To: design team
Subject: kick-off, robot vacuum with mop pad

Flat owners with pets want hard floors vacuumed and wiped in one pass, at an entry price. We plan 50,000 a year.

**Cleaning**
- Sweep a path of at least 250 mm and wipe at least 200 mm of it.
- Hold 400 ml of dust, 0.15 kg. Fan rated at 1,400 Pa or more.
- Long hair is the normal load.
- The owner cleans everything without tools. The battery stays behind screws.

**Body and driving**
- Body within a 360 mm circle, soft sweeping parts aside. It must pass under furniture 90 mm off the floor. At most 2.5 kg.
- At least 0.25 m/s, and over door strips 10 mm high.
- A 5 N touch anywhere across the front must register. It must stop at stairs and when lifted.
- It will be set down hard: allow 5 g.

**Power**
- 14.4 V, rated 30 W, 90 minutes on a charge, full again in 8 hours.
- It must use our present dock: 19 V on two sprung contacts 84 mm apart, 54 mm behind the robot's nose. Contact must hold when it parks 8 mm off either way. The dock's adapter, with its 5.5 x 2.1 mm plug, must also charge it directly.
- EN 60335-2-2 applies.

**Cost and factory**
- Ex-works cost aim: 40 euros, without the dock.
- We are moulders of household plastics. Our largest press closes with 350 t. Assembly is by hand with power screwdrivers, and nothing may need adjusting on the line.

## Design

**What the floor asks for**

Ninety minutes sets the battery. Four 18650 cells of 2.5 Ah in series would give 14.4 V x 2.5 Ah = 36 Wh, which is 24 W on average. At the full 30 W that is only 72 minutes, 18 short of the brief. Eight cells would settle that, but they add another 0.2 kg and a second block the size of the first. I stay with four, stacked two by two: 36.8 mm square and 70 long. But I take 3.2 Ah cells, dearer and of the same size: 14.4 V x 3.2 Ah = 46 Wh, or 92 minutes at 30 W.

The hardest moment for the drive is the 10 mm strip. The wheels carry nearly 9 N each. A 65 mm tyre against a 10 mm edge has a lever of √(32.5² − 22.5²) = 23.5 mm, so each wheel needs 0.21 N·m.

**Sharing out the circle**

A D-shaped body reaches corners better, but it can't turn while it touches a wall. A round one with its wheels on the diameter can. I take 320 mm across, with the axle 1 mm ahead of the centre and the wheels 207 apart.

The tyre also sets the height. Above it come clearance, hood, ribs and deck, 13 mm in all, so 65 gives 78. A 75 mm tyre would climb more easily but stand 88 high, 2 mm under the furniture.

For pick-up I weigh a roller against a plain suction mouth. A 40 mm roller in its housing wants about 46 mm between battery and bin, where I have 40. It also needs a fifth geared motor and has two ends where hair winds up. The cost aim and the hair decide for a mouth 82 mm wide with no moving part in it. Two side brushes feed it; they reach 66 mm from hubs 163 apart and sweep 295. A TPE lip behind the mouth runs 1 mm off the floor.

The blower could sit in the chassis, but then the bin needs an air seal on each side. I put it in the bin: air enters by one port at the front and leaves through slots at the rear, and four spring contacts carry power and signals. The price is a bin of about 0.5 kg that can't be rinsed whole. The filter comes out instead, and its basket can be washed. Bin and pad take the rear half, so battery and caster go to the front. The caster fits between the charging plates, whose place the dock fixes.

**Wheels that stay down**

Fixed wheels would hang in the air once the nose rides up a strip. A vertical slide needs guides that dirt can jam. So each wheel sits on a 50 mm swinging arm with 22 mm of drop. The motor lies on the pivot axis, and its leads only twist.

A brushed 3 W motor at 5,800 rpm gives 4.9 mN·m. Four spur stages make 67.8 to 1, so the wheel turns at 85 rpm, or 0.29 m/s. At 92% a stage it gets 0.24 N·m, enough for the strip. I allow 0.5 N·m as a peak. On the last wheel, 31 teeth of module 0.7, that is 46 N on a tooth 4 mm wide, about 51 MPa. Module 0.5 would double it, beyond what acetal takes, so only this stage is coarse. Acetal and nylon alternate along the train, and the axle gear is glass-filled nylon. The axle runs in one 688 ball bearing, with a spigot of the cover at its far end. The bearing sees 9 x 19.6 / 12.6 = 14 N.

The spring pulls 5.9 N on a 33.5 mm lever, which is 3.9 N at the tyre. With the arm's own weight and the lift from 0.15 N·m of drive torque in normal driving, 7.2 N pushes down. That is less than the 8.8 N on the wheel, so the body rides on its stops and keeps its height, provided that the pad carries no more than 1.8 N. When a wheel drops fully, its lever presses a microswitch and all drives halt.

**Brushes, nose and stairs**

Each brush has a 1 W motor and two 66:12 stages, 30 to 1, which gives 160 rpm. The motor's 1.9 mN·m becomes about 50 mN·m; I count on 30. With three tufts a bristle passes every 36 mm of travel. The brushes click onto a square shaft.

The bumper spans 200° and slides back 4 mm. Diamond slots also let it move 2 mm sideways, so two switches cover the whole arc. Its two springs hold 2.4 N at rest and 4 N pressed in. They can't absorb a full-speed hit: the robot carries ½ x 2 x 0.29² = 0.084 J and the springs take 0.013 J. Five infrared pairs behind a dark window therefore slow it first.

Three cliff sensors sit at 146 mm radius. With the caster trailing, the front one is 47 mm ahead of its contact, which leaves 0.16 s to stop. Just after reversing, with the caster still swung forward, it is 25 mm and 0.09 s. A 30° ramp leads a strip's edge out of its pocket.

**How it is made**

At 50,000 a year nearly every plastic piece is injection moulded. The top shell is 318 mm across; at 30 MPa in the cavity it needs about 240 t, so the big shells run one at a time. They are ABS with 2 mm walls and ½° to 1° of draft. Screws form their own threads in moulded bosses, so there are no inserts and nothing to adjust. Brush cases are acetal and serve as their own bearings, which saves bushes. Foam, flap and pad are die-cut, and the charging plates come from a progressive die. Motors, blower, cells, switches and bearings are bought.

**Power and leads**

A 0.5 A charger fills 3.2 Ah in 6.4 hours plus the taper. Dock plates and side socket feed the same input. Soldered leads on the plates would need an iron on the line, so each plate has an upright 2.8 mm tab for a push-on terminal. The main switch cuts every drive, and a 3.15 A fuse protects the pack. The main board lies over the battery with its sockets along the edges. Brush motors have a plug type of their own, so they can't be swapped with the drop switches on the same edge. The leads to the top shell are 160 and 200 mm long, so they are plugged in with the top lifted. The blower's supply is off while the bin is out.

**Putting it together**

Wheel arms, brush drives, caster, bin and top are built as units. The chassis takes plates, cliff sensors, duct and caster first. The plates' terminals are pushed on at once, while the plates still rest on the bench. Then the arms drop into their saddles and the hoods close over them, followed by springs, brush drives and main board. The bin slides in, and the top goes on with six screws from below. Battery, brushes and pad come last, from underneath, where the owner also reaches them.

**Check against the brief**

- Body circle: met, 320 of 360 mm. Height: met, 78 of 90 mm. Mass: met by estimate, 2.0 of 2.5 kg.
- Sweeping 250 mm: met, 295. Wiping 200 mm: met, 228 at the widest, inside the pad's binding.
- Dust, 400 ml and 0.15 kg: met, about 480 ml. Fan: met, rated 1,600 Pa against 1,400.
- Speed: met, 0.29 m/s against 0.25.
- 10 mm strip: to be tested. The torque is there, but the tyre needs a grip of about 1.04 at the edge. Plain TPU can't be counted on for that, so the tread blocks must hook over it; otherwise the tyre needs deeper blocks or a softer grade.
- 14.4 V: met, four cells of 3.6 V. 30 W: not shown. Blower, wheel and brush motors are rated 15 + 2 x 3 + 2 x 1 = 23 W; the motors' losses and the boards' draw have to be worked out. 90 minutes: to be tested, 92 at 30 W with new cells, so it falls short as they age, unless the average draw drops or larger cells go in. Charging in 8 hours: to be tested, 6.4 hours plus taper.
- Dock: met; 22 mm plates, 84 apart and 54 behind the nose, take 8 mm of error both ways with 11 − 8 = 3 mm left. Direct charging: met by the side socket.
- 5 N touch: to be tested, above all at the ends of the arc, where friction adds to the springs.
- Stairs and lifting: to be tested. There is no cliff sensor at the rear, so the controller lets it reverse only straight back, and no further than it has just come forward.
- 5 g: to be tested. The battery door sees about 6 MPa; the wheel arms' stops and the caster's stem, which take the landing, have yet to be worked out.
- Hair: to be tested. Tool-free cleaning: missed at the caster and the wheels, which don't come off by hand, so hair there has to be cut out; bin, filter, brushes and pad do come off. The caster and its roller must snap in, so that both pull out by hand. Still to be worked out are a catch for the stem and one for the roller's pin that hold at 5 g and give way to fingers. The wheels have no room to slide off in their wells: may they stay on? Battery behind screws: met.
- EN 60335-2-2: to be tested.
- Press: met by the estimate of 240 t, of 350. Nothing to adjust: met. Assembly with screwdrivers: missed in part, since staked bearings and flap and pressed pins need bench tools. Can the factory take a press and a staking tool?
- 40 euros: not costed; a priced parts list must settle it before release. The plain mouth, brushed motors and moulded bearings serve it.

Three more weak spots stay open. Along a wall the bristles stop 12.5 mm short of the body's side: is that close enough? The centre of mass is only about 6 mm ahead of the axle, 3 with a full bin, so the caster is lightly loaded and the pad steadies the rear. If the robot tips back without the pad, weight must move forward. And the pad drags on carpet unless the owner takes it off: may we ask that of him?

To the buyer: the model that follows still has the fixed caster. That holds up its release, and so do your answers on the wheels, the bench tools, the bristles and the carpet.

design.py (build123d, millimetres) builds the pieces and their assembly, and ends with product, the parts list, where each made piece names the folder of its shop programs. Its other words: bodies: what moves as one, the first standing still; joins: how the copies of a body hold; joints: a tree, each at 0 in the pose drawn; after: joints that move first; stops: copies that meet at the end of a range; couples: gears, screws, belts and cables; followers: pushed along until they touch; rolls: how it runs on the floor; springs: their two ends; cables: drawn only; order: each copy with the way it comes from, and how far; show: about six seconds of the product at work; along: threaded on before the wire is fixed; limbs: a latch, tab or flap that bends as part of its piece; yearly: how many are made in a year; spec: the ratings, loads, sizes and flows of such a product; drives: what moves each axis; tools: tool points with their payload. Part 1 of 3:

FILE: design.py
"""Robot vacuum with two side brushes, a rollerless mouth, a rear bin that carries the blower, and a mop pad.

It stands on its wheels with its front toward -y. Bearings round the rim are counted from the front toward +x, which is its left side.
"""
from functools import cache
from math import acos, asin, atan2, cos, degrees, dist, hypot, pi, radians, sin, tan

from build123d import *


# ---------------------------------------------------------------- mouldings and screws
WALL, RIB, SEAM, LEAD_IN = 2.0, 1.2, 0.2, 0.3
DRAFT, SHALLOW = 0.5, 25.0  # shallow walls take twice the draft
TALL_WALL = 2.4  # at the root of walls that are drafted on both faces
BOSS, PILOT, CLEAR = 6.6, 2.3, 3.2  # for ST2.9 thread-forming screws
SMALL_BOSS, SMALL_PILOT, SMALL_CLEAR = 5.0, 1.7, 2.4  # for ST2.2
WELL, TOWER, TOWER_TOP = 6.8, 10.6, 60.0  # screw wells
BOARD = 1.6
PIN, PIN_FIT, PIN_RUN = 2.0, 1.97, 2.1  # ISO 2338 pins, seated and running
FOAM, FOAM_GAP, LAND = 4.0, 2.8, 0.1  # the door's gasket, free and squeezed, and the foot of the land that it lies on
FILTER_FOAM, FILTER_GAP, INLET_FOAM = 3.0, 2.2, 5.0  # soft open-cell polyurethane, 10 kPa at a quarter of squeeze

# ---------------------------------------------------------------- body
FLAT_R, RIM_R, SIDE_R, BUMPER_R = 131.0, 156.0, 159.0, 160.0
UNDER, RIM_Z, LIP_Z, TOP = 8.0, 18.0, 21.0, 78.0  # heights
FLOOR, SKIRT_Z = UNDER + WALL, LIP_Z + 0.3
SLOPE = (RIM_Z - UNDER) / (RIM_R - FLAT_R)
POCKET_Z = 17.5  # floors of the cliff pockets and of the finger recess
RAMP_Y, RAMP_Z, RAMP_ANGLE = -141.3, 13.0, 30  # leads a threshold's edge out of the front pocket
CASE_SCREWS = [(56.5, -124), (136.5, 9), (105, 55)]  # the third pair lies under the pad
GROOVE_X, GROOVE_Y, GROOVE_R, GROOVE_DEPTH = 128.0, -61.0, 5.0, 1.8
BORDER_X, BORDER_W, BORDER_DEPTH = 122.0, 10.0, 0.4  # the sunk border round each groove
PLATE_AT, PLATE, PLATE_T, PLATE_TAB = (42, -106), 22.0, 0.5, 8.0  # charging plates
CLIFF_R, CLIFF_BEARINGS, CLIFF_EYE, CLIFF_SCREW, CLIFF_Z = 146.0, (0, 53, -53), 4.5, 13.0, 27.5
HATCH = (49.5, -87.0, -46.0, 9.0)  # battery door: half width, front, rear, corner
HATCH_SCREW, HATCH_SEAT, HATCH_CUP = (45, -66), 9.8, 11.3
PACK, PACK_LENGTH, PACK_Y, PACK_TOP = 36.8, 70.0, -65.2, 48.2  # two by two 18650 cells
PLUG, PLUG_Y, PLUG_Z = (6.4, 9.6), -53.6, (22.0, 44.0)  # the connector on the battery's end, in a pocket of the bay
PLUG_AT = (PACK_LENGTH / 2 + PLUG[0] / 2, PLUG_Y)
MAIN_AT, MAIN_SIZE, MAIN_HOLES = (0, -66, 56.5), (116, 70), (32, 13)
SOCKETS = {  # on the main board: the bearing that each faces, and its x or y along that edge
    "battery": (90, -3), "switch": (180, 40), "jack": (180, 28), "blower": (180, 12), "buttons": (180, 0), "plates": (0, 44), "sensors": (0, 18), "front cliff": (0, -12),
    **{f"{side} {use}": (bearing, y) for side, bearing in (("left", 90), ("right", 270)) for use, y in (("cliff", -27), ("brush", -16), ("drop", 8), ("wheel", 23))},
}
CLIFF_SOCKET_X = -12.0
PANEL_BEARING, PANEL_R, PANEL_HALF, ROCKER_AT, JACK_AT = 116, 148.0, 19.0, (-8, 35), (9, 35)

# ---------------------------------------------------------------- mouth and duct
MOUTH = [(41, -38.5, 1), (29, -17, 5)]
MOUTH_RIM, MOUTH_JOINT_Y, CHEEK_Z, LIP_EDGE_Z = 2.5, -25.5, 4.0, 1.0
THROAT_X, THROAT_Y, THROAT_Z = 27.0, (-31.0, -19.5), 22.0
PORT_Z, PORT_Y = (31.0, 44.0), -5.0  # where the duct meets the bin
DUCT_SCREW, DUCT_BOSS_Z = (47, -25), 19.0

# ---------------------------------------------------------------- wheels
AXLE_Y, TYRE_R, TYRE_W, TRACK, BLOCKS = -1.0, 32.5, 18.0, 207.0, 24
HUB_R = 28.0
WHEEL_OPENING = [(92, -38.5), (130.5, -38.5), (130.5, 19.3), (114, 19.3), (114, 32.4, 3), (92, 32.4, 3)]  # 1.5 clear of the hanging tyre
ARM, PIVOT_Z, DROP = 50.0, 29.0, 22.0
ARM_X, CASE_DEPTH, COVER_T = 113.0, 13.0, 2.2  # the gear case begins at ARM_X
ARM_RISE = degrees(asin((TYRE_R - PIVOT_Z) / ARM))
ARM_SWING = ARM_RISE + degrees(asin((DROP - TYRE_R + PIVOT_Z) / ARM))
PIVOT_Y = AXLE_Y - ARM * cos(radians(ARM_RISE))
WELL_X, WELL_FRONT = (91.5, 131.0), -67.6
SLEEVE_R, STUB_R = 13.8, 4.0  # the arm's two journals
AXLE_BULGE = 13.9  # radius of the gear case round the axle
ROOF_Z, HOOD_SCREWS = 50.0, [(85, -25), (137.7, -28), (122.5, 27.5)]
CASE_BOSSES = [(-10, -6.5), (40.5, -9.3), (46, ROOF_Z - PIVOT_Z - SMALL_BOSS / 2)]  # the last is the up-stop
LEVER, LEVER_W, LEVER_T, LEVER_ANGLE = 34.4, 7.0, 4.0, 103.0  # the spring's lever
SPRING_X, SPRING_POST_Y, EYE_D = ARM_X + CASE_DEPTH - LEVER_T / 2, 14.0, 2.5
DROP_SWITCH_Y = -34.0
MOTOR_D, MOTOR_HOLES, WHEEL_MOTOR_L, BRUSH_MOTOR_L = 24.4, 17.0, 30.8, 12.3  # cans of size 370 and 300
MOTOR_BOSS = 6.4  # round the shaft
MOTOR_CLOCK = 150  # of the wheel motor's screws

# Spur gears, 20 deg; every pinion has 12 teeth and a shift that its wheel gives back
PINION, SHIFT, ADDENDUM, BACKLASH, FINE, COARSE = 12, 0.3, 0.9, 0.06, 0.5, 0.7
WHEEL_STAGES = [(FINE, 30), (FINE, 36), (FINE, 42), (COARSE, 31)]  # 67.8 to 1
BRUSH_STAGES = [(FINE, 66), (FINE, 66)]  # 30.25 to 1
LEVELS = [(2.3, 6.3), (6.7, 9.5), (9.9, 12.7)]  # of the gears over the case's inboard face
GATE_RING, GATE_SINK = (6.0, 14.0), 0.5  # the gears' gates lie sunk, so that their stubs clear the cover and the next wheel
AXLE_D, AXLE_FLATS, AXLE_END, BEARING_D, BEARING_W = 8.0, 5.6, -16.0, 16.0, 5.0  # ball bearing 688

# ---------------------------------------------------------------- side brushes
BRUSH_AT, DISH_R, DISH_Z, DISH_HOLE = (81.5, -89), 27.0, 15.5, 30.0
BRUSH_R, BRUSH_HUB_R, BRUSH_Z, BRUSH_BRIM, TUFT_D, SLEEVE_W, SLEEVE_END = 66.0, 11.5, 3.5, 9.5, 3.4, 5.8, 18.5
TUFT_ROOT, TUFT_Z, TUFT_DIP = 9.0, 9.0, 15  # the sleeves aim the bristles' tips 6 under the floor
BRUSH_POSE = (0, -5)
GEARBOX_HEADING, GEARBOX_Z, GEARBOX_TOP = 20, DISH_Z + WALL, 27.5
GEARBOX_R, GEARBOX_EARS, EAR_Z = 19.2, [(9.75, 22.8), (9.75, -22.8), (56, 0)], GEARBOX_TOP - 1.6
SQUARE, SQUARE_Z, NECK_TOP, BARB_Z, BARB_W, SHAFT_D = 4.8, 6.0, 16.5, (13.0, 15.0), 2.0, 7.0  # the brush clicks onto a square

# ---------------------------------------------------------------- caster
CASTER_Y, CASTER_WELL_R, TURRET_R, TRAIL = -110.0, 23.5, 21.8, 11.0
ROLLER_R, ROLLER_W, ROLLER_PIN, TURRET_BRIM = 10.5, 19.5, 3.0, 21.5
STEM_D, STEM_COLLAR, STEM_Z, COLLAR_Z, CASTER_ROOF, SOCKET_TOP = 4.0, 7.0, 20.5, 28.5, 30.0, 41.0

# ---------------------------------------------------------------- top shell and bumper
DECK_Z, DECK_TOP, RIB_Z, FASCIA_R = 74.0, 76.0, 71.8, 128.0
BUMPER_ARC, SKIRT_ARC, BUMPER_TRAVEL = 100.0, (103.8, 127.7), 4.0
BUMPER_Z = LIP_Z + 1.0  # its lower edge slides back over the chassis's lip
NOSE_R, NOSE_Z, STEP_R = 152.0, 66.0, 135.0
GUIDE_R, GUIDE_BEARINGS, GUIDE_Z, GUIDE_WASHER = 144.0, (0, 58, -58), 69.0, (9.0, 3.2, 0.8)
GUIDE_SWAY, GUIDE_FLARE = 2.0, 40  # the bumper's travel to each side, and the slant of the flanks that centre it
TROUGH_X, TROUGH_Y, TROUGH_Z, TROUGH_W = 144.0, (-18.0, 0.6), 66.8, 9.6
LUG, LUG_Y, LUG_FOOT = (2.0, 4.0), TROUGH_Y[0] + 0.6, 1.5  # the lug wedges its spring 0.6 off the trough's shoulders
WINDOW_X, WINDOW_Z = 132.0, (40.0, 57.0)
SWITCH_SIZE, SWITCH_HOLES, PLUNGER, SWITCH_TRAVEL = (14, 8, 5), 8.5, 5.7, 4.0
BUMP_SWITCH_R, BUMP_SWITCH_BEARING, BUMP_SWITCH_Z = 147.2, 35, 65.5
SENSOR_R, SENSOR_ARC, SENSOR_Z, SENSOR_SCREW_R, SENSOR_SCREW_BEARINGS = (127.0, 151.8), 56, 54.0, 131.0, (0, 42, -42)
EYE_BEARINGS, SENSOR_SOCKET = (-48, -18, 0, 18, 48), (SOCKETS["sensors"][1], -128.0)
EYE_R, EYE_X, EYE_SLIT, BEACON_AT = 140.0, 5.0, 2.4, (144.0, -8)  # emitters and receivers stand so far apart that the window mirrors no light across
MASK_Z, MASK_WALL = 48.5, 1.3
BUTTON_AT, BUTTON_D, KEYS_Z, KEYS_SIZE, KEYS_SCREW_X, KEY_TRAVEL = (13, -112), 16.0, 64.9, (66, 16), 28.0, 0.25
BUTTON_FLANGE = (DECK_Z - 1.5, DECK_Z - 0.3)  # clear of the deck, so that no key is held down

# ---------------------------------------------------------------- bin
BAY_Y = -1.7
BAY = [(78.3, BAY_Y, 3), (95.7, 121, 12.5), (120.8, 95), (135, 106), (135, 175)]  # the seam between chassis and bin
BIN_TOP, BIN_R = 69.5, 158.2
BIN_SCREWS, BIN_TOWER_TOP = [(70, 8), (26, 143.5), (84.5, 86)], 36.0  # the third pair hangs the bin's weight beside the cover's rails, under the pad
BIN_PILOT_TOP = BIN_TOWER_TOP + WALL + 10  # above it the cover's bosses are cored from the top
DOOR_X, DOOR_EDGE, HINGE_Y, KNUCKLE_R = 63.0, 16.7, 14.1, 2.2
HINGE_Z, DOOR_Y = UNDER + KNUCKLE_R, BAY_Y + SEAM
DOOR_SEAT, SILL_Z = DOOR_Y + WALL + LAND + FOAM_GAP, 13.6  # the sill roofs the door's foot
FILTER_X, FILTER_Y, BULKHEAD_Y = 74.0, (63.6, 73.6), 77.0  # about half a litre lies ahead of the filter
FILTER_SEAT, FILTER_PLAY, FILTER_GRID, FILTER_FLANGE = FILTER_Y[1] + LAND + FILTER_GAP, 0.05, 1.4, 1.2
WEDGE_RISE, WEDGE_RUN, WEDGE_FLAT, WEDGE_X = 1.3, 5.0, 1.5, (18, 55)  # the filter drops in free, and wedges press its gasket home at the end
SLOT_Y = FILTER_Y[0] - FILTER_PLAY - WEDGE_RISE
WINDOW_PITCH, KEY_RIB, PULL_TAB = (34.5, 25.5), (1.6, 4.0), (28.0, 12.0)  # the rib lets the filter in one way round only
FINGER_WELL = (15.0, 34.0, 12.0)  # under the filter's tab: half width, front, depth
SCREEN_T, SPONGE_T, HEPA_T = 0.3, 2.0, 6.0
BLOWER_Y, VOLUTE_Y, VOLUTE_R, TUNNEL_X, TUNNEL_Z, BLOWER_Z, BLOWER_SCREW = 112.0, 110.0, 30.0, 21.0, 26.0, 30.0, (35, 114)
INLET_D, GATE_X = 28.0, 41.0  # the fan duct closes the bulkhead's gap above the tunnel
RECESS = (32.0, 135.0, 7.0)  # finger recess: half width, front, corner
LATCH_Y, LATCH_SEAT, LATCH_SPRING_Z, LATCH_STEM, LATCH_TRAVEL = 146.0, 27.0, 45.0, 4.9, 3.0
NOTCH_X, NOTCH_Y, TONGUE_X, TONGUE_Y, HOOK_X, HOOK_PLAY = 19.0, 142.0, 10.0, 133.0, 4.0, 0.3
RAILS = [(86.5, 0, 42), (96.0, 55, 92)]  # the cover's parallel edges: x, from y, to y
CATCH_X, CATCH_ROOT, CATCH_Y = 5.0, -24.0, (-6.5, 1.8)  # the door's catch is a tongue along the cover's front edge
CONTACT_X, CONTACT_W, CONTACT_Z = 71.0, 9.0, 62.0
CONTACT_BACK = BAY_Y - 9  # of the block that holds the spring pins' barrels
FLAP_PEGS, FLAP_PEG_Z, FLAP_T, PEG_D, PEG_HEAD = (-20, 0, 20), 51.0, 0.5, 2.5, (5.0, 1.0)
GRILLE_X, GRILLE_SLOTS, GRILLE_PITCH, GRILLE_Z = 44.0, 7, 6.0, 46.0  # exhaust slots that the cover closes above
PAD_R, PAD_Y, PAD_CORNER, PILE, BACKING, BINDING = 127.0, 33.5, 11.0, 5.0, 1.0, 4.2
HOOK_STRIP, HOOK_STRIPS = (100.0, 20.0, 0.6), [(53, 50), (-53, 50), (0, 97)]  # two hold the pad's leading edge
MOP_CLIP_AT, MOP_CLIP, MOP_CLIP_Z, MOP_BARB = (64, 90), (1.6, 10.0), 19.0, 0.5  # the mop plate's clips and the top of their sockets

CUT, KEEP = Mode.SUBTRACT, Mode.INTERSECT


# ================================================================ places
def pair(*points):
    """Each point and its mirror image across the robot's middle."""
    return [(s * x, y) for x, y in points for s in (1, -1)]


def rim(r, bearing):
    return (r * sin(radians(bearing)), -r * cos(radians(bearing)))


def polar(r, angle, centre=(0, 0)):
    return (centre[0] + r * cos(radians(angle)), centre[1] + r * sin(radians(angle)))


def facing(r, bearing, z=0.0):
    """A frame on the rim whose -y points outward."""
    return Location((*rim(r, bearing), z), (0, 0, bearing))


def spot(place, x=0.0, y=0.0, z=0.0):
    return tuple(round(v, 4) for v in (place * Pos(x, y, z)).position)


def socket_mouth(socket):
    """Where a socket opens at the main board's edge, from the board's middle."""
    bearing, along = SOCKETS[socket]
    x, y = (v / 2 - 1 for v in MAIN_SIZE)
    return {0: (along, -y), 90: (x, along), 180: (along, y), 270: (-x, along)}[bearing]


def belly_z(r):
    return UNDER + max(r - FLAT_R, 0) * SLOPE


def lean(height):
    return height * tan(radians(DRAFT))


def heading(a, b):
    return degrees(atan2(b[1] - a[1], b[0] - a[0]))


def centres(stage):
    return stage[0] * (PINION + stage[1]) / 2


def wheel_shafts():
    """Motor, three idlers and axle, measured rearward and upward from the pivot."""
    a1, a2, a3, a4 = map(centres, WHEEL_STAGES)
    first = polar(a1, 21)
    second, axle = polar(a2, 11, first), polar(ARM, ARM_RISE)
    span = dist(second, axle)
    third = polar(a3, heading(second, axle) + degrees(acos((a3**2 + span**2 - a4**2) / (2 * a3 * span))), second)
    return [(0, 0), first, second, third, axle]


def phases(shafts, stages, last=0.0):
    """The angle of each shaft at which its teeth lie in the gaps of the next."""
    angles = [last]
    for a, b, (_, count) in reversed(list(zip(shafts, shafts[1:], stages))):
        line = heading(a, b)
        angles.insert(0, line + 180 / PINION - (angles[0] - line - 180) * count / PINION)
    return angles


WHEEL_SHAFTS = wheel_shafts()
BRUSH_SHAFTS = [(sum(map(centres, BRUSH_STAGES)), 0), (centres(BRUSH_STAGES[1]), 0), (0, 0)]
SPRING_EYE = polar(LEVER, LEVER_ANGLE)
SPRING_Y, SPRING_Z = PIVOT_Y + SPRING_EYE[0], PIVOT_Z + SPRING_EYE[1]
POST_EYE = (SPRING_POST_Y + LEVER_W / 2, SPRING_Z)
PANEL = facing(PANEL_R, PANEL_BEARING) * Plane.XZ.location  # x along the rim, y up, z outward
CLIFFS = [facing(CLIFF_R, b) for b in CLIFF_BEARINGS]
BUMP_SWITCHES = [facing(BUMP_SWITCH_R, s * BUMP_SWITCH_BEARING, BUMP_SWITCH_Z) * Rot(0, 180, 0) for s in (1, -1)]
DROP_SWITCHES = [Pos(s * SPRING_X, DROP_SWITCH_Y, ROOF_Z + WALL) for s in (1, -1)]
GEARBOXES = [Location((BRUSH_AT[0], BRUSH_AT[1], 0), (0, 0, 180 + GEARBOX_HEADING)), Location((-BRUSH_AT[0], BRUSH_AT[1], 0), (0, 0, -GEARBOX_HEADING))]
GEARBOX_SCREWS = [spot(box, *ear)[:2] for box in GEARBOXES for ear in GEARBOX_EARS]
MAIN_SCREWS = [(MAIN_AT[0] + x, MAIN_AT[1] + y) for x, y in pair(MAIN_HOLES, (MAIN_HOLES[0], -MAIN_HOLES[1]))]
SWITCH_SCREWS = pair((SWITCH_HOLES / 2, 0))
GUIDES = [rim(GUIDE_R, b) for b in GUIDE_BEARINGS]
SENSOR_SCREWS = [rim(SENSOR_SCREW_R, b) for b in SENSOR_SCREW_BEARINGS]
KEYS_SCREWS = pair((KEYS_SCREW_X, BUTTON_AT[1]))


# ================================================================ sketches
def discs(points, d):
    with BuildSketch() as s:
        with Locations(*points):
            Circle(d / 2)
    return s.sketch


def disc(d, x=0.0, y=0.0):
    return discs([(x, y)], d)


def oblong(x0, x1, y0, y1, r=0.0):
    with BuildSketch() as s:
        with Locations(((x0 + x1) / 2, (y0 + y1) / 2)):
            RectangleRounded(x1 - x0, y1 - y0, r) if r else Rectangle(x1 - x0, y1 - y0)
    return s.sketch


def outline(points):
    """A polygon; a third number rounds that corner."""
    with BuildSketch() as s:
        with BuildLine():
            Polyline(*[p[:2] for p in points], close=True)
        make_face()
        for x, y, r in (p for p in points if len(p) > 2):
            fillet(s.vertices().sort_by_distance((x, y, 0))[0], r)
    return s.sketch


def symmetric(half):
    return outline([*half, *[(-p[0], *p[1:]) for p in reversed(half)]])


def both(sketch):
    with BuildSketch() as s:
        add(sketch)
        mirror(about=Plane.YZ)
    return s.sketch


def grown(sketch, by):
    with BuildSketch() as s:
        add(sketch)
        offset(amount=by, kind=Kind.INTERSECTION)
    return s.sketch


def link(a, ra, b, rb):
    """Two circles and the tangents between them."""
    line, side = heading(a, b), degrees(acos((ra - rb) / dist(a, b)))
    with BuildSketch() as s:
        with BuildLine():
            ThreePointArc(polar(ra, line + side, a), polar(ra, line + 180, a), polar(ra, line - side, a))
            Line(polar(ra, line - side, a), polar(rb, line - side, b))
            ThreePointArc(polar(rb, line - side, b), polar(rb, line, b), polar(rb, line + side, b))
            Line(polar(rb, line + side, b), polar(ra, line + side, a))
        make_face()
    return s.sketch


def sector(r0, r1, b0, b1):
    """Part of a ring between two bearings."""
    with BuildSketch() as s:
        with BuildLine():
            for r in (r0, r1):
                ThreePointArc(rim(r, b0), rim(r, (b0 + b1) / 2), rim(r, b1))
            for b in (b0, b1):
                Line(rim(r0, b), rim(r1, b))
        make_face()
    return s.sketch


def ringed(sketch, count, start=0.0):
    with BuildSketch() as s:
        with PolarLocations(0, count, start):
            add(sketch)
    return s.sketch


@cache
def teeth(module, count):
    """Involute outline with a tooth on +x."""
    shift, alpha = SHIFT if count == PINION else -SHIFT, radians(20)
    pitch = module * count / 2
    base, tip, root = pitch * cos(alpha), pitch + module * (ADDENDUM + shift), pitch - module * (1.2 - shift)
    thick = module * (pi / 2 + 2 * shift * tan(alpha)) - BACKLASH
    involute = lambda a: tan(a) - a
    half = lambda r: degrees(thick / (2 * pitch) + involute(alpha) - involute(acos(min(base / r, 1))))
    start = max(base, root)
    flank, edges = [root, (start + tip) / 2, tip], []
    for k in range(count):
        at, step = 360 * k / count, 360 / count
        up, down = ([polar(r, at + s * half(r)) for r in flank] for s in (-1, 1))
        edges += [Edge.make_three_point_arc(*up), Edge.make_line(up[2], down[2]), Edge.make_three_point_arc(*down[::-1]), Edge.make_line(down[0], polar(root, at + step - half(root)))]
    return Face(Wire(edges))


# ================================================================ features
def taper(sketch, z0, z1, mode=Mode.ADD, angle=None, on=Plane.XY):
    """Extrudes with draft: true size at z0 and narrower at z1, or wider if the angle is negative."""
    if angle is None:
        angle = DRAFT if abs(z1 - z0) > SHALLOW else 2 * DRAFT
    prisms = []
    for face in sketch.faces():
        prism = Solid.extrude(face.moved(Pos(0, 0, z0)), (0, 0, z1 - z0))
        if angle:
            sides = [f for f in prism.faces() if abs(f.normal_at().Z) < 1e-6]
            prism = prism.draft(sides, Plane((0, 0, z0), z_dir=(0, 0, z1 - z0)), angle)
        prisms.append(prism.moved(on.location if isinstance(on, Plane) else on))
    add(prisms, mode=mode)


def straight(sketch, z0, z1, mode=Mode.ADD, on=Plane.XY):
    taper(sketch, z0, z1, mode, 0, on)


def holes(points, d, z0, z1, on=Plane.XY):
    straight(discs(points, d), z0, z1, CUT, on)


def turned(profile, mode=Mode.ADD):
    """Revolves (r, z) or (r, z, corner radius) points about z."""
    revolve(outline(profile).moved(Plane.XZ.location), Axis.Z, mode=mode)


@cache
def spun(*profile):
    with BuildPart() as form:
        turned(profile)
    return form.part


def bores(points, d, mouth, end, narrowing=0.0):
    """Holes from the face at mouth, each with a lead-in chamfer."""
    lead = LEAD_IN if end > mouth else -LEAD_IN
    with Locations(*points):
        add(spun((0, mouth), (d / 2 + LEAD_IN, mouth), (d / 2, mouth + lead), (d / 2 - narrowing, end), (0, end)), mode=CUT)


def pilots(points, d, mouth, end):
    """Drafted holes for thread-forming screws."""
    bores(points, d + 0.1, mouth, end, 2 * lean(abs(end - mouth)))


def tip(at, d, end, way):
    """Chamfers the end of a round spigot that points along way (1 or -1)."""
    with Locations(at):
        add(spun((d / 2 - LEAD_IN, end), (d / 2 + 0.1, end), (d / 2 + 0.1, end - way * (LEAD_IN + 0.1))), mode=CUT)


def belly(lift, r, top, draft=-1):
    """Profile of the underside, raised by lift, and of the wall that stands on it at radius r."""
    foot = belly_z(r) + lift
    return [(0, UNDER + lift), (FLAT_R, UNDER + lift), (r, foot), (r + draft * lean(top - foot), top), (0, top)]


# ================================================================ chassis
def bay_outline(by):
    return grown(symmetric(BAY), by)


def wheel_well(by=0.0):
    """The room of the left wheel and its arm."""
    (x0, x1), step, rear = WELL_X, WHEEL_OPENING[3], WHEEL_OPENING[5][1] + 0.5
    return grown(outline([(x0, WELL_FRONT, 1), (x1, WELL_FRONT, 1), (x1, step[1] + 0.5, 1), (step[0] + 0.5, step[1] + 0.5), (step[0] + 0.5, rear, 1), (x0, rear, 1)]), by or 0.001)


def hatch_outline(by=0.0):
    half, front, rear, corner = HATCH
    return oblong(-half - by, half + by, front - by, rear + by, corner + by)


def cliff_window(by=0.0):
    return oblong(-8.5 - by, 8.5 + by, -3.3 - by, 3.3 + by, 3.2 + by) + oblong(-4.5 - by, 4.5 + by, -6 - by, 0, 0.8)


def lip_flange(by=0.0):
    return grown(symmetric(MOUTH), 2.5 + by) & oblong(-50, 50, MOUTH_JOINT_Y + SEAM - by, 0)


def rim_groove(radius, side):
    """A round-ended groove that climbs the cone toward the rim."""
    climb = degrees(atan2(belly_z(hypot(GROOVE_X + 15, GROOVE_Y)) - belly_z(hypot(GROOVE_X, GROOVE_Y)), 15))
    with BuildPart() as groove:
        with Locations(Location((side * GROOVE_X, GROOVE_Y, belly_z(hypot(GROOVE_X, GROOVE_Y)) + GROOVE_DEPTH - GROOVE_R), (0, side * (90 - climb), 0))):
            Sphere(radius, rotation=(0, 0, 90 - side * 90))
            Cylinder(radius, 24, rotation=(0, 0, 90 - side * 90), align=(Align.CENTER, Align.CENTER, Align.MIN))
    return groove.part


def groove_borders():
    with BuildPart() as borders:
        straight(both(oblong(BORDER_X, 170, GROOVE_Y - BORDER_W / 2, GROOVE_Y + BORDER_W / 2, BORDER_W / 2 - 0.1)), UNDER - 1, RIM_Z + 2)
        turned(belly(BORDER_DEPTH, RIM_R + 2, TOP), CUT)
    return borders.part


def plate_outline(by=0.0):
    half = PLATE / 2 + by
    return oblong(-half, half, -half, half, PLATE_CORNER + by)


def dish(by):
    return spun((0, UNDER - 1), (DISH_R + by + 0.3, UNDER - 1), (DISH_R + by - 2.2, DISH_Z + by, 5 + by), (0, DISH_Z + by))


def plug_outline(by=0.0):
    (x, y), (u, v) = PLUG_AT, (size / 2 + by for size in PLUG)
    return oblong(x - u, x + u, y - v, y + v, 1)


def contact_notch():
    return oblong(CONTACT_X - CONTACT_W / 2, CONTACT_X + CONTACT_W / 2, BAY_Y - 5, BAY_Y + 3)


def panel_holes():
    """Cut-outs for a 19 x 13 rocker switch and an M8 barrel socket."""
    return oblong(ROCKER_AT[0] - 6.4, ROCKER_AT[0] + 6.4, ROCKER_AT[1] - 9.55, ROCKER_AT[1] + 9.55) + disc(8.2, *JACK_AT)


def make_chassis():
    towers, pack = pair(*CASE_SCREWS), oblong(-39, 39, PACK_Y - 19, PACK_Y + 19, 2)
    cliff_screws = [spot(c, CLIFF_SCREW)[:2] for c in CLIFFS]
    pocket, plug_room = oblong(-16, 16, -12, 4.3, 4), oblong(30, 46.5, PLUG_AT[1] - 6, PLUG_AT[1] + 6, 2)
    with BuildPart() as pan:
        turned(belly(0, RIM_R, LIP_Z, 1))
        turned(belly(WALL, RIM_R - WALL, LIP_Z + 1, 1), CUT)
    with BuildPart() as chassis:
        taper(both(wheel_well(2.2)), UNDER, PIVOT_Z)
        taper(both(wheel_well()), UNDER, PIVOT_Z + 1, CUT, -DRAFT)
        holes([(PIVOT_Y, PIVOT_Z)], 2 * SLEEVE_R + 0.3, -WELL_X[0] - 1, WELL_X[0] + 1, Plane.YZ)
        holes([(PIVOT_Y, PIVOT_Z)], 2 * STUB_R + 0.3, -WELL_X[1] - 4, WELL_X[1] + 4, Plane.YZ)
        taper(bay_outline(SEAM + TALL_WALL), UNDER, BIN_TOP - SEAM)
        taper(discs(towers, TOWER), UNDER, TOWER_TOP + WALL)
        taper(grown(pack, WALL) + grown(plug_room, WALL), UNDER, PACK_TOP + WALL)
        taper(hatch_outline(WALL + SEAM), UNDER, FLOOR + WALL)
        taper(discs(pair(HATCH_SCREW), 11), UNDER, HATCH_CUP + WALL)
        taper(discs(pair(HATCH_SCREW), SMALL_BOSS + 0.4), UNDER, 19)
        taper(discs(MAIN_SCREWS, SMALL_BOSS), PACK_TOP + 1, MAIN_AT[2])
        taper(disc(2 * (CASTER_WELL_R + WALL), 0, CASTER_Y), UNDER, CASTER_ROOF + WALL)
        taper(disc(2 * STEM_D + 0.4, 0, CASTER_Y), CASTER_ROOF, SOCKET_TOP)
        with Locations(*pair(BRUSH_AT)):
            add(dish(WALL))
        with Locations(*CLIFFS):
            taper(grown(pocket, WALL), UNDER, POCKET_Z + WALL)
        add([rim_groove(GROOVE_R + WALL, s) for s in (1, -1)])
        for s in (1, -1):  # room for the gear covers
            holes([(PIVOT_Y, PIVOT_Z)], 2 * SLEEVE_R + 3, s * ARM_X, s * (WELL_X[1] - 1), Plane.YZ)
        taper(discs(cliff_screws, SMALL_BOSS), POCKET_Z + 1, CLIFF_Z - WALL)
        web_x, web_y = GEARBOX_SCREWS[2]
        taper(discs(GEARBOX_SCREWS, BOSS) + both(oblong(CASTER_WELL_R + 0.6, web_x, web_y - 2.4, web_y + 2.4)), UNDER, EAR_Z)
        taper(discs(pair(*HOOD_SCREWS), BOSS), UNDER, PIVOT_Z)
        taper(discs(pair(DUCT_SCREW), BOSS), UNDER, DUCT_BOSS_Z)
        taper(both(oblong(55, 90, -33.6, -32.4) + oblong(62.4, 63.6, -62, -3)), UNDER, FLOOR + 5)  # floor ribs
        with Locations(facing(PANEL_R, PANEL_BEARING)):  # niche for the switch and the socket
            taper(oblong(-PANEL_HALF - TALL_WALL, PANEL_HALF + TALL_WALL, -10, TALL_WALL), UNDER, RIB_Z - 0.3)
            taper(oblong(-PANEL_HALF, PANEL_HALF, -12, 0.2), UNDER, RIB_Z, CUT, -DRAFT)
        turned(belly(WALL / 2, RIM_R - WALL / 2, TOP), KEEP)
        add(pan.part)

        # The bin's bay, with notches for the duct and the blower's contacts
        taper(bay_outline(SEAM), UNDER - 1, TOP, CUT, -DRAFT)
        taper(oblong(-36, 36, BAY_Y - 5, BAY_Y + 1), 23, TOP, CUT, -DRAFT)
        taper(contact_notch(), CONTACT_Z, TOP, CUT, -DRAFT)

        # Recesses and openings of the underside
        taper(both(outline(WHEEL_OPENING)), UNDER - 1, FLOOR + 4, CUT, 0)
        taper(discs(towers, WELL), UNDER - 1, TOWER_TOP, CUT)
        holes(towers, CLEAR, TOWER_TOP - 1, TOP)
        taper(pack + plug_room, UNDER, PACK_TOP, CUT)
        straight(hatch_outline(SEAM + 0.05), UNDER - 1, FLOOR, CUT)
        holes(pair(HATCH_SCREW), 7.9, UNDER, HATCH_CUP)
        pilots(pair(HATCH_SCREW), SMALL_PILOT, HATCH_CUP, 17.5)
        for y in (PACK_Y - 9, PACK_Y + 2):  # ribs at the battery's ends
            taper(both(oblong(PACK_LENGTH / 2 + 0.05, 39.8, y - 0.9, y + 0.9)), PACK_TOP + 1, FLOOR + 16)
        straight(plug_outline(0.2), PACK_TOP, PACK_TOP + WALL, CUT)  # the battery's lead runs through here
        with Locations((0, CASTER_Y)):
            add(spun((0, UNDER - 1), (CASTER_WELL_R + 2.2, UNDER - 1), (CASTER_WELL_R, UNDER + 1.6), (CASTER_WELL_R - 0.2, CASTER_ROOF, 1), (0, CASTER_ROOF)), mode=CUT)
        bores([(0, CASTER_Y)], STEM_D + 0.15, CASTER_ROOF, TOP)
        with Locations(*pair(BRUSH_AT)):
            add(dish(0), mode=CUT)
        holes(pair(BRUSH_AT), DISH_HOLE, UNDER, GEARBOX_Z + 1)
        with Locations(*CLIFFS):
            taper(pocket, POCKET_Z, UNDER, CUT, -8)
            straight(cliff_window(0.1), UNDER, POCKET_Z + WALL + 0.5, CUT)
        straight(outline([(RAMP_Y - 6, RAMP_Z), (RAMP_Y, RAMP_Z), polar(8, -RAMP_ANGLE, (RAMP_Y, RAMP_Z)), (RAMP_Y - 6, UNDER)]), -40, 40, CUT, Plane.YZ)
        add([rim_groove(GROOVE_R, s) for s in (1, -1)], mode=CUT)
        add(groove_borders(), mode=CUT)
        with Locations(*pair(PLATE_AT)):  # a seam round each charging plate
            straight(plate_outline(0.8) - plate_outline(-0.2), UNDER - 1, UNDER + 0.3, CUT)
        straight(grown(symmetric(MOUTH), SEAM), UNDER - 1, FLOOR + 1, CUT)
        straight(lip_flange(SEAM), FLOOR - 1, FLOOR + 1, CUT)
        with Locations(*[(x, y + s * (PLATE / 2 - 0.5)) for x, y in pair(PLATE_AT) for s in (1, -1)]):
            straight(oblong(-PLATE_TAB / 2 - 0.1, PLATE_TAB / 2 + 0.1, -0.6, 0.6), UNDER - 1, FLOOR + 1, CUT)

        # Pilot holes
        pilots(MAIN_SCREWS, SMALL_PILOT, MAIN_AT[2], PACK_TOP + WALL)
        pilots(cliff_screws, SMALL_PILOT, CLIFF_Z - WALL, POCKET_Z + 1.4)
        pilots(GEARBOX_SCREWS[2::3], PILOT, EAR_Z, FLOOR)
        pilots(GEARBOX_SCREWS[0::3] + GEARBOX_SCREWS[1::3], PILOT, EAR_Z, GEARBOX_Z - 0.5)
        pilots(pair(DUCT_SCREW), PILOT, DUCT_BOSS_Z, FLOOR)
        for x, y in HOOD_SCREWS:
            pilots(pair((x, y)), PILOT, PIVOT_Z, belly_z(hypot(x, y) + 1) + WALL + 0.1)
        straight(panel_holes(), -4, 1, CUT, PANEL)
    return chassis.part


def make_battery_door():
    with BuildPart() as door:
        straight(hatch_outline() - disc(2 * CASTER_WELL_R + 3, 0, CASTER_Y), UNDER, FLOOR)
        straight(discs(pair(HATCH_SCREW), 7.5), FLOOR, HATCH_CUP)
        holes(pair(HATCH_SCREW), 4.8, UNDER, HATCH_SEAT)
        holes(pair(HATCH_SCREW), SMALL_CLEAR, UNDER, HATCH_CUP)
        straight(both(oblong(37.4, 38.6, PACK_Y - 15, PACK_Y + 15)), FLOOR, FLOOR + 3)  # locates the door in the bay
    return door.part


def make_battery_cushion():
    with BuildPart() as cushion:
        straight(oblong(-30, 30, -14, 14, 2), 0, 2)
    return cushion.part


def make_battery():
    with BuildPart() as pack:
        straight(oblong(-PACK / 2, PACK / 2, -PACK / 2, PACK / 2, PACK / 4), -PACK_LENGTH / 2, PACK_LENGTH / 2, on=Plane.YZ)
        fillet(pack.faces().filter_by(Axis.X).edges(), 1)
    return pack.part


def make_battery_connector():
    """It is taped to the pack's end and comes out of the bay with it, where the plug is pinched and drawn."""
    (x, y), (low, high) = PLUG_AT, PLUG_Z
    with BuildPart() as connector:
        straight(plug_outline(), low, high)
        straight(oblong(x, x + PLUG[0] / 2 + 1.5, y - 2, y + 2), (low + high) / 2 - 3, high - 2)  # its latch
    return connector.part


PLATE_CORNER, PLATE_BEND = 4.0, 0.5
PLATE_FOLD = 3.0  # of each tab lies on the floor
PLATE_RELIEF = 0.6  # notches beside the bends
PUSH_TAB, PUSH_HOLE, FORK, FORK_Z = (2.8, 10.0), 1.2, 1.0, 2.0  # the upright tab's width and height, the hole that its terminal clicks into, and the slit beside it
PUSH_AT = (PLATE_TAB / 2 - PUSH_TAB[0] / 2, PLATE_T / 2 - PLATE / 2)
TERMINAL_Z, BARREL_Y = (3.2, 10.4, 16.4), -0.3  # the terminal's foot, neck and end, and its barrel's offset from the tab


def make_charging_plate(folded=True):
    """Its two tabs pass through the floor and are folded down inside; a part of the front one stays upright and takes the lead's push-on terminal."""
    y, t, r, side = PLATE / 2 - PLATE_T / 2, PLATE_T, PLATE_BEND + PLATE_T / 2, PLATE_TAB / 2
    top, (lug_w, lug_top) = WALL + t + t / 2, PUSH_TAB
    with BuildPart() as plate:
        straight(plate_outline(), 0, t)
        for s in (1, -1):
            straight(oblong(-side - PLATE_RELIEF, side + PLATE_RELIEF, s * y - 1.2, s * y + 1.2), 0, t, CUT)
            ends = [(s * y, top), (s * (y + r + PLATE_FOLD), top)] if folded else [(s * y, top - r + pi * r / 2 + PLATE_FOLD)]
            with BuildSketch(Plane.YZ):
                with BuildLine():
                    FilletPolyline((s * (y - 2), t / 2), (s * y, t / 2), *ends, radius=r)
                trace(line_width=t)
            extrude(amount=side, both=True)
        straight(oblong(side - lug_w - FORK, side + 1, -PLATE, 0), FORK_Z, lug_top, CUT)
        straight(oblong(side - lug_w, side, FORK_Z, lug_top) - disc(PUSH_HOLE, PUSH_AT[0], lug_top - 1.6), y - t / 2, y + t / 2, on=Plane.XZ)
    return plate.part


def make_charging_terminal():
    """It grips the plate's upright tab; the lead is crimped into the barrel above."""
    (x, y), (foot, neck, end), half = PUSH_AT, TERMINAL_Z, PUSH_TAB[0] / 2
    with BuildPart() as terminal:
        straight(oblong(x - half - 0.5, x + half + 0.5, y - 1.2, y + 0.55), foot, neck)
        straight(disc(1.6, x, y + BARREL_Y), neck, end)
        straight(oblong(x - half - 0.05, x + half + 0.05, y - PLATE_T / 2 + 0.02, y + PLATE_T / 2 - 0.02), foot, PUSH_TAB[1] + 0.1, CUT)
    return terminal.part


CLIFF_TUBE, CLIFF_STEP, CLIFF_PANE = ((5.0, 7.0), (3.4, 5.6)), 24.8, 20.5  # bore and outside of the holder's tubes, above and below the step


def cliff_blade(by=0.0):
    return oblong(-0.7 - by, 0.7 + by, -4.4 - by, 2.1 + by)


def make_cliff_hood():
    """The clear cover; the holder's blade parts it into two panes."""
    eyes = pair((CLIFF_EYE, 0))
    with BuildPart() as hood:
        straight(link((0, 0), 4, (CLIFF_SCREW, 0), 3.2), CLIFF_Z - WALL, CLIFF_Z)
        taper(oblong(-9.7, 9.7, -4.9, 4.9, 4.8) + oblong(-5, 5, -6.3, 0, 1), CLIFF_Z, POCKET_Z + WALL)
        straight(cliff_window(), POCKET_Z + WALL, POCKET_Z)
        for (_, d), depth in zip(CLIFF_TUBE, (CLIFF_STEP - 1.3, CLIFF_PANE)):
            taper(link(eyes[0], d / 2 + 0.1, eyes[1], d / 2 + 0.1), CLIFF_Z, depth, CUT)
        taper(discs(eyes, CLIFF_TUBE[1][0]), CLIFF_PANE, POCKET_Z + 1.7, CUT)
        holes(eyes, 5, POCKET_Z, POCKET_Z + 0.6)
        holes([(CLIFF_SCREW, 0)], SMALL_CLEAR, POCKET_Z, CLIFF_Z)
        taper(cliff_blade(0.05), CLIFF_Z, POCKET_Z, CUT, DRAFT)
    return hood.part


def make_cliff_holder():
    """Black: a tube round each eye, and between them a blade that ends flush with the hood's face."""
    eyes, ((wide, head), (narrow, neck)) = pair((CLIFF_EYE, 0)), CLIFF_TUBE
    with BuildPart() as holder:
        taper(link(eyes[0], head / 2, eyes[1], head / 2), CLIFF_Z, CLIFF_STEP - 1.2)
        taper(discs(eyes, neck), CLIFF_Z, CLIFF_PANE)
        taper(cliff_blade(), CLIFF_Z, POCKET_Z, angle=DRAFT)
        straight(discs(eyes, wide), CLIFF_Z, CLIFF_STEP, CUT)
        taper(discs(eyes, narrow), CLIFF_STEP, CLIFF_PANE, CUT)
    return holder.part


# ================================================================ mouth and duct
def make_duct():
    mouth = symmetric(MOUTH)
    (y0, y1), (z0, z1) = THROAT_Y, PORT_Z
    inlet = [(MOUTH[0][0] - 3.6, MOUTH[0][1] + 1.2), (MOUTH[1][0] - 1.7, y1)]
    funnel = lambda by, foot: [Pos(0, 0, foot) * grown(symmetric(inlet), by or 0.001), Pos(0, 0, THROAT_Z) * oblong(-THROAT_X - by, THROAT_X + by, y0 - by, y1 + by - 0.2)]
    with BuildPart() as elbow:
        straight(outline([(y0 - WALL, THROAT_Z), (y0 - WALL + 0.3, z1 + WALL, 12), (PORT_Y, z1 + WALL), (PORT_Y, z0 - WALL), (y1 + WALL - 0.2, z0 - WALL - 0.2), (y1 + WALL - 0.2, THROAT_Z)]), -40, 40, on=Plane.YZ)
        taper(oblong(-THROAT_X - WALL, THROAT_X + WALL, -50, 0), THROAT_Z, TOP, KEEP)
    with BuildPart() as bend:
        straight(outline([(y0, THROAT_Z), (y0 + 0.3, z1, 10), (y1, z1), (0, z1 + 0.2), (0, z0 - 0.2), (y1 - 0.3, z0), (y1 - 0.2, THROAT_Z)]), -40, 40, on=Plane.YZ)
        taper(oblong(-THROAT_X, THROAT_X, -50, 1), THROAT_Z, TOP, KEEP)
    with BuildPart() as duct:
        straight(oblong(-44, 44, MOUTH[0][1] - 3, MOUTH[1][1] + 4, 3), FLOOR, FLOOR + WALL)
        taper(discs(pair(DUCT_SCREW), 10.6), FLOOR, DUCT_BOSS_Z + WALL)
        loft(funnel(WALL, FLOOR + 1), ruled=True)
        add(elbow.part)
        taper(mouth & oblong(-50, 50, -50, MOUTH_JOINT_Y), FLOOR, CHEEK_Z)
        straight(outline([(MOUTH[0][1] - 1, UNDER), (MOUTH[0][1] + 1.3, UNDER), (MOUTH[0][1] + 8, CHEEK_Z - 0.1), (MOUTH[0][1] - 1, CHEEK_Z - 0.1)]), -50, 50, CUT, Plane.YZ)  # the cheeks rise to the front
        taper(grown(symmetric(inlet), 0.001), FLOOR, 0, CUT, -DRAFT)
        loft(funnel(0, FLOOR), ruled=True, mode=CUT)
        add(bend.part, mode=CUT)
        taper(discs(pair(DUCT_SCREW), BOSS + 0.4), FLOOR, DUCT_BOSS_Z, CUT)
        holes(pair(DUCT_SCREW), CLEAR, FLOOR, TOP)
    return duct.part


def make_mouth_lip():
    mouth = symmetric(MOUTH)
    with BuildPart() as lip:
        taper(mouth & oblong(-50, 50, MOUTH_JOINT_Y + SEAM, 0), FLOOR - 1, LIP_EDGE_Z, angle=2)
        straight(lip_flange(), FLOOR - 1, FLOOR + 0.15)
        taper(grown(mouth, -MOUTH_RIM), FLOOR + 0.15, 0, CUT, -2)
    return lip.part


# ================================================================ wheel arms: x rearward, y up, z outboard
def case_outline(by=0.0):
    return link((0, 2), 12.6 + by, WHEEL_SHAFTS[3], 13.6 + by) + disc(2 * (SLEEVE_R + 1.2 + by)) + disc(2 * (AXLE_BULGE + by), *WHEEL_SHAFTS[4])


def motor_screws(clock=0):
    return [polar(MOTOR_HOLES / 2, clock + a) for a in (0, 180)]


GEAR_PIN, PIN_FOOT = 12.0, [2.1, 2.1, -0.5]  # length and lower ends of the three idlers' pins


@cache
def make_left_gear_case(staked=True):
    """Three lugs are moulded upright and heat-staked over the bearing."""
    _, first, second, third, axle = WHEEL_SHAFTS
    lug_r, lug_h = (7.2, 0.7) if staked else (8.5, 1.5)
    step, end = WELL_X[0] + 0.1 - ARM_X, WELL_X[0] - 3 - ARM_X
    seats = [LEVELS[1][0] - 0.2, LEVELS[1][0] - 0.25, LEVELS[0][0] - 0.15]  # on which the idlers run
    with BuildPart() as case:
        taper(case_outline(), CASE_DEPTH, 0)
        taper(case_outline(-1.7), CASE_DEPTH, WALL, CUT)
        taper(discs(CASE_BOSSES[1:], SMALL_BOSS), CASE_DEPTH, 0)
        taper(discs(CASE_BOSSES[:1], SMALL_BOSS + 0.4), 1, CASE_DEPTH)
        taper(link(polar(15, LEVER_ANGLE), LEVER_W / 2, SPRING_EYE, LEVER_W / 2) - case_outline(-1), CASE_DEPTH, CASE_DEPTH - LEVER_T)
        taper(disc(EYE_D, *SPRING_EYE), CASE_DEPTH, 0, CUT, -2 * DRAFT)
        taper(disc(2 * SLEEVE_R + 1.8), 0, step)
        taper(disc(2 * SLEEVE_R), step, end)
        taper(disc(MOTOR_D + 0.1), 0, end, CUT, -0.8)
        taper(disc(BEARING_D + 4, *axle), 0, -BEARING_W)
        holes([axle], BEARING_D - 0.08, -BEARING_W, 0)
        bores([axle], BEARING_D + 0.2, -BEARING_W, -2.8, 0.12)
        holes([axle], 12, 0, WALL)
        straight(ringed(oblong(lug_r, 9.6, -1.8, 1.8), 3).moved(Pos(*axle)), -BEARING_W, -BEARING_W - lug_h)
        taper(disc(5, *first), WALL, seats[0])
        taper(disc(5, *second), WALL, seats[1])
        straight(disc(5, *third), -2, seats[2])
        for shaft, seat, foot in zip(WHEEL_SHAFTS[1:4], seats, PIN_FOOT):
            bores([shaft], PIN_FIT, seat, foot)
        holes([(0, 0)], 7.6, -1, WALL)
        holes(motor_screws(MOTOR_CLOCK), CLEAR, -1, WALL)
        pilots(CASE_BOSSES, SMALL_PILOT, CASE_DEPTH, WALL)
    return case.part


@cache
def make_left_gear_cover():
    _, first, second, third, axle = WHEEL_SHAFTS
    face, shoulder = CASE_DEPTH + COVER_T, WELL_X[1] - 0.1 - ARM_X
    with BuildPart() as cover:
        straight(case_outline(), CASE_DEPTH, face)
        fillet(cover.faces().sort_by(Axis.Z)[-1].edges(), 1.2)
        straight(discs(CASE_BOSSES, SMALL_BOSS), CASE_DEPTH, face)
        straight(disc(2 * STUB_R + 3), face, shoulder)
        straight(disc(2 * STUB_R), shoulder, shoulder + 3)
        taper(disc(7), CASE_DEPTH, LEVELS[1][1] + 1)  # keeps the pinion on its shaft
        taper(disc(4.6), LEVELS[1][1] + 1, shoulder + 1, CUT)
        taper(disc(5, *third), CASE_DEPTH, LEVELS[1][1] + 0.2)
        taper(disc(3.95, *axle), CASE_DEPTH, 8)
        tip(axle, 3.9, 8, -1)
        tip((0, 0), 2 * STUB_R, shoulder + 3, 1)
        bores([first, second], PIN + 0.05, CASE_DEPTH, PIN_FOOT[0] + GEAR_PIN + 0.1)
        bores([third], PIN + 0.05, LEVELS[1][1] + 0.2, PIN_FOOT[2] + GEAR_PIN + 0.1)
        holes(CASE_BOSSES, SMALL_CLEAR, CASE_DEPTH, face)
    return cover.part


def mirrored(part, about):
    with BuildPart() as other:
        mirror(part, about=about)
    return other.part


def make_right_gear_case(staked=True):
    return mirrored(make_left_gear_case(staked), Plane.XZ)


def make_right_gear_cover():
    return mirrored(make_left_gear_cover(), Plane.XZ)


PINION_W, SHAFT_FLAT = 3.5, 1.7  # the motors' shafts end in a flat


def shaft_end(by=0.0):
    return disc(PIN + 2 * by) & oblong(-PIN, SHAFT_FLAT - PIN / 2 + by, -PIN, PIN)


def make_pinion():
    with BuildPart() as pinion:
        extrude(teeth(FINE, PINION), PINION_W, (0, 0, 1))
        straight(shaft_end(-0.02), 0, PINION_W, CUT)
        turned([(0, 0), (PIN / 2 + 0.2, 0), (PIN / 2 - 0.4, 0.6), (0, 0.6)], CUT)  # lead-in
    return pinion.part


def idler(stage, wheel, module, pinion, sunk=False):
    """A wheel and a pinion in one, between the heights given."""
    with BuildPart() as gear:
        straight(teeth(*stage), *wheel)
        straight(teeth(module, PINION), *pinion)
        if sunk:
            straight(disc(GATE_RING[1]) - disc(GATE_RING[0]), wheel[1] - GATE_SINK, wheel[1], CUT)
        bores([(0, 0)], PIN_RUN, min(wheel + pinion), max(wheel + pinion))
    return gear.part


def make_first_idler():
    return idler(WHEEL_STAGES[0], LEVELS[1], FINE, (LEVELS[1][1], LEVELS[2][1]))


def make_second_idler():
    return idler(WHEEL_STAGES[1], LEVELS[2], FINE, (LEVELS[1][0] - 0.2, LEVELS[2][0]), sunk=True)


def make_third_idler():
    return idler(WHEEL_STAGES[2], LEVELS[1], COARSE, (LEVELS[0][0], LEVELS[1][0]), sunk=True)


def flats(by=0.0):
    return disc(AXLE_D - 0.2 + 2 * by) & oblong(-9, 9, -AXLE_FLATS / 2 - by, AXLE_FLATS / 2 + by)


def make_axle_gear():
    low, high = LEVELS[0]
    with BuildPart() as gear:
        straight(teeth(*WHEEL_STAGES[3]), low, high)
        straight(disc(16) - disc(7), high - 1.5, high, CUT)
        taper(disc(7), high - 1.5, LEVELS[2][1] - GATE_SINK)
        taper(disc(10), low, 0)
        straight(disc(AXLE_D + 0.02), -BEARING_W, 0)
        taper(flats(), -BEARING_W, AXLE_END)
        tip((0, 0), AXLE_D - 0.4, AXLE_END, -1)
        taper(disc(4.1), LEVELS[2][1] - GATE_SINK, -2, CUT)
        pilots([(0, 0)], PILOT + 0.1, AXLE_END, 0)
    return gear.part


TYRE_MID = TRACK / 2 - ARM_X


def make_wheel_hub():
    """The axle's flats carry the torque; the screw, locked by the thread that it forms, only keeps the hub on."""
    face, edge = AXLE_END - WALL, TYRE_MID + TYRE_W / 2 - 0.2
    with BuildPart() as hub:
        taper(disc(2 * HUB_R), edge, face)
        straight(disc(2 * HUB_R + 2), edge - WALL, edge)
        taper(disc(2 * (HUB_R - WALL)), edge, AXLE_END, CUT)
        taper(ringed(oblong(5, HUB_R - 1, -RIB / 2, RIB / 2), 6), AXLE_END, AXLE_END + 7)
        taper(disc(11.4), AXLE_END, -BEARING_W - 1)
        straight(disc(10.4), -BEARING_W - 1, -BEARING_W)
        taper(flats(0.03), -BEARING_W, AXLE_END, CUT)
        holes([(0, 0)], CLEAR, face, 0)
    return hub.part

def make_tyre():
    side, base = TYRE_W / 2, TYRE_R - 2
    block = disc(2 * TYRE_R) & outline([(base - 1, -2.6), (TYRE_R + 1, -2.1), (TYRE_R + 1, 2.1), (base - 1, 2.6)])
    with BuildPart() as tyre:
        turned([(HUB_R - 1, AXLE_END - WALL), (base - 0.2, AXLE_END - WALL), (base, TYRE_MID), (base - 0.2, TYRE_MID + side - 0.2), (HUB_R - 1, TYRE_MID + side - 0.2)])
        for s, start in ((1, 0), (-1, 180 / BLOCKS)):
            straight(ringed(block, BLOCKS, start), TYRE_MID + s * 1.4, TYRE_MID + s * (side - 0.8))
        add(make_wheel_hub(), mode=CUT)
    return tyre.part


def lever_stop():
    """Where the lever meets the end of its slot as the wheel hangs."""
    angle = radians(LEVER_ANGLE - ARM_SWING)
    return PIVOT_Y + (ROOF_Z + WALL - PIVOT_Z) / tan(angle) + LEVER_W / 2 / sin(angle)


@cache
def make_left_wheel_hood():
    def bonnet(by):
        with BuildPart() as form:
            taper(wheel_well(by) & oblong(0, WHEEL_OPENING[3][0] + 0.5 + by, -50, 50), PIVOT_Z, TOP)
            straight(disc(2 * (TYRE_R + 1.8 + by), AXLE_Y, TYRE_R), 0, 150, KEEP, Plane.YZ)
        return form.part

    roof = ROOF_Z + WALL
    switch = [spot(DROP_SWITCHES[0], *p)[:2] for p in SWITCH_SCREWS]
    (a, b, c), (tower_x, tower_y) = HOOD_SCREWS, CASE_SCREWS[1]
    with BuildPart() as hood:
        taper(wheel_well(2.2), PIVOT_Z, roof, angle=DRAFT)
        add(bonnet(2.2))
        straight(link(a, 3.8, (a[0] + 6, a[1]), 3.8) + link(b, 3.8, (b[0] - 6, b[1]), 3.8) + link(c, 3.8, (c[0] - 5, c[1] - 5), 3.8), PIVOT_Z, PIVOT_Z + WALL)
        taper(wheel_well(0.2), PIVOT_Z, ROOF_Z, CUT, DRAFT)
        add(bonnet(0.2), mode=CUT)
        holes(HOOD_SCREWS, CLEAR, PIVOT_Z, roof)
        holes([(PIVOT_Y, PIVOT_Z)], 2 * SLEEVE_R + 0.3, 0, WELL_X[0] + 1, Plane.YZ)
        holes([(PIVOT_Y, PIVOT_Z)], 2 * STUB_R + 0.3, 0, WELL_X[1] + 4, Plane.YZ)
        taper(oblong(WELL_X[1] - 0.5, tower_x, tower_y - 4.6, tower_y + 4.6), PIVOT_Z, roof + 1, CUT, DRAFT)
        straight(oblong(SPRING_X - 2.6, SPRING_X + 2.6, PIVOT_Y - 12.5, lever_stop()), ROOF_Z - 1, roof + 1, CUT)
        straight(discs(switch, SMALL_BOSS) + oblong(max(switch)[0], WELL_X[1] + 0.6, DROP_SWITCH_Y - SMALL_BOSS / 2, DROP_SWITCH_Y + SMALL_BOSS / 2), ROOF_Z - 3, ROOF_Z)
        bores(switch, SMALL_PILOT, roof, PIVOT_Z)
        taper(oblong(SPRING_X - 2, SPRING_X + 2, SPRING_POST_Y, SPRING_POST_Y + LEVER_W), roof, SPRING_Z + LEVER_W / 2)
        holes([POST_EYE], EYE_D, SPRING_X - 3, SPRING_X + 3, Plane.YZ)
        gusset = outline([(SPRING_POST_Y + 1, roof - 0.5), (SPRING_POST_Y + 1, SPRING_Z - 4.5), (SPRING_POST_Y - 8, SPRING_Z - 4.5), (SPRING_POST_Y - 36, roof - 0.5)])
        with BuildPart():  # braces the spring's post
            taper(oblong(SPRING_X - 1, SPRING_X + 1, SPRING_POST_Y - 40, SPRING_POST_Y + 2), roof - 1, SPRING_Z)
            straight(gusset, 0, 150, KEEP, Plane.YZ)
    return hood.part


def make_right_wheel_hood():
    return mirrored(make_left_wheel_hood(), Plane.YZ)


# ================================================================ side brushes: the output shaft on z, the motor toward +x
BRUSH_LEVELS, BRUSH_PIN, BRUSH_PIN_Z = [(20.7, 23.7), (24.1, 26.6)], 10.0, GEARBOX_Z + 0.95


def gearbox_outline(by=0.0):
    motor, middle, out = BRUSH_SHAFTS
    return link(out, GEARBOX_R + by, middle, GEARBOX_R + by) + disc(2 * (13.5 + by), *motor)


def gearbox_flange():
    return gearbox_outline() + link(GEARBOX_EARS[0], 3.4, GEARBOX_EARS[1], 3.4) + link(BRUSH_SHAFTS[0], 3.4, GEARBOX_EARS[2], 3.4)


def make_brush_case():
    floor = GEARBOX_Z + WALL
    with BuildPart() as case:
        straight(gearbox_flange(), EAR_Z, GEARBOX_TOP)
        taper(gearbox_outline(), EAR_Z, GEARBOX_Z)
        taper(gearbox_outline(-1.6), GEARBOX_TOP, floor, CUT)
        straight(disc(11), floor, BRUSH_LEVELS[0][0] - 0.1)
        straight(discs(BRUSH_SHAFTS[1:2], 5), floor, BRUSH_LEVELS[0][0] - 0.35)
        taper(discs(BRUSH_SHAFTS[:1], 3.4), floor, BRUSH_LEVELS[1][0] - 0.9)  # keeps the pinion on its shaft
        bores([(0, 0)], SHAFT_D + 0.2, BRUSH_LEVELS[0][0] - 0.1, 0)
        bores(BRUSH_SHAFTS[1:2], PIN_FIT, BRUSH_LEVELS[0][0] - 0.35, BRUSH_PIN_Z)
        holes(GEARBOX_EARS, CLEAR, 0, TOP)
    return case.part


def make_brush_cover():
    motor, middle, out = BRUSH_SHAFTS
    with BuildPart() as cover:
        straight(gearbox_flange(), GEARBOX_TOP, GEARBOX_TOP + WALL)
        straight(gearbox_outline(-1.75) - gearbox_outline(-2.9), GEARBOX_TOP - 0.6, GEARBOX_TOP)  # pilot
        straight(discs([middle], 5), BRUSH_LEVELS[1][1] + 0.2, GEARBOX_TOP)
        bores([middle], PIN + 0.05, BRUSH_LEVELS[1][1] + 0.2, BRUSH_PIN_Z + BRUSH_PIN + 0.1)
        bores([out], 4.2, GEARBOX_TOP, TOP)
        bores([motor], MOTOR_BOSS + 0.05, GEARBOX_TOP + WALL, 0)  # pilots the motor; the pinion goes on afterwards
        holes([(motor[0] + x, y) for x, y in motor_screws(90)], 2.2, 0, TOP)
        holes(GEARBOX_EARS, CLEAR, 0, TOP)
    return cover.part


def make_brush_idler():
    return idler(BRUSH_STAGES[0], BRUSH_LEVELS[1], FINE, (BRUSH_LEVELS[0][0] - 0.2, BRUSH_LEVELS[1][0]))
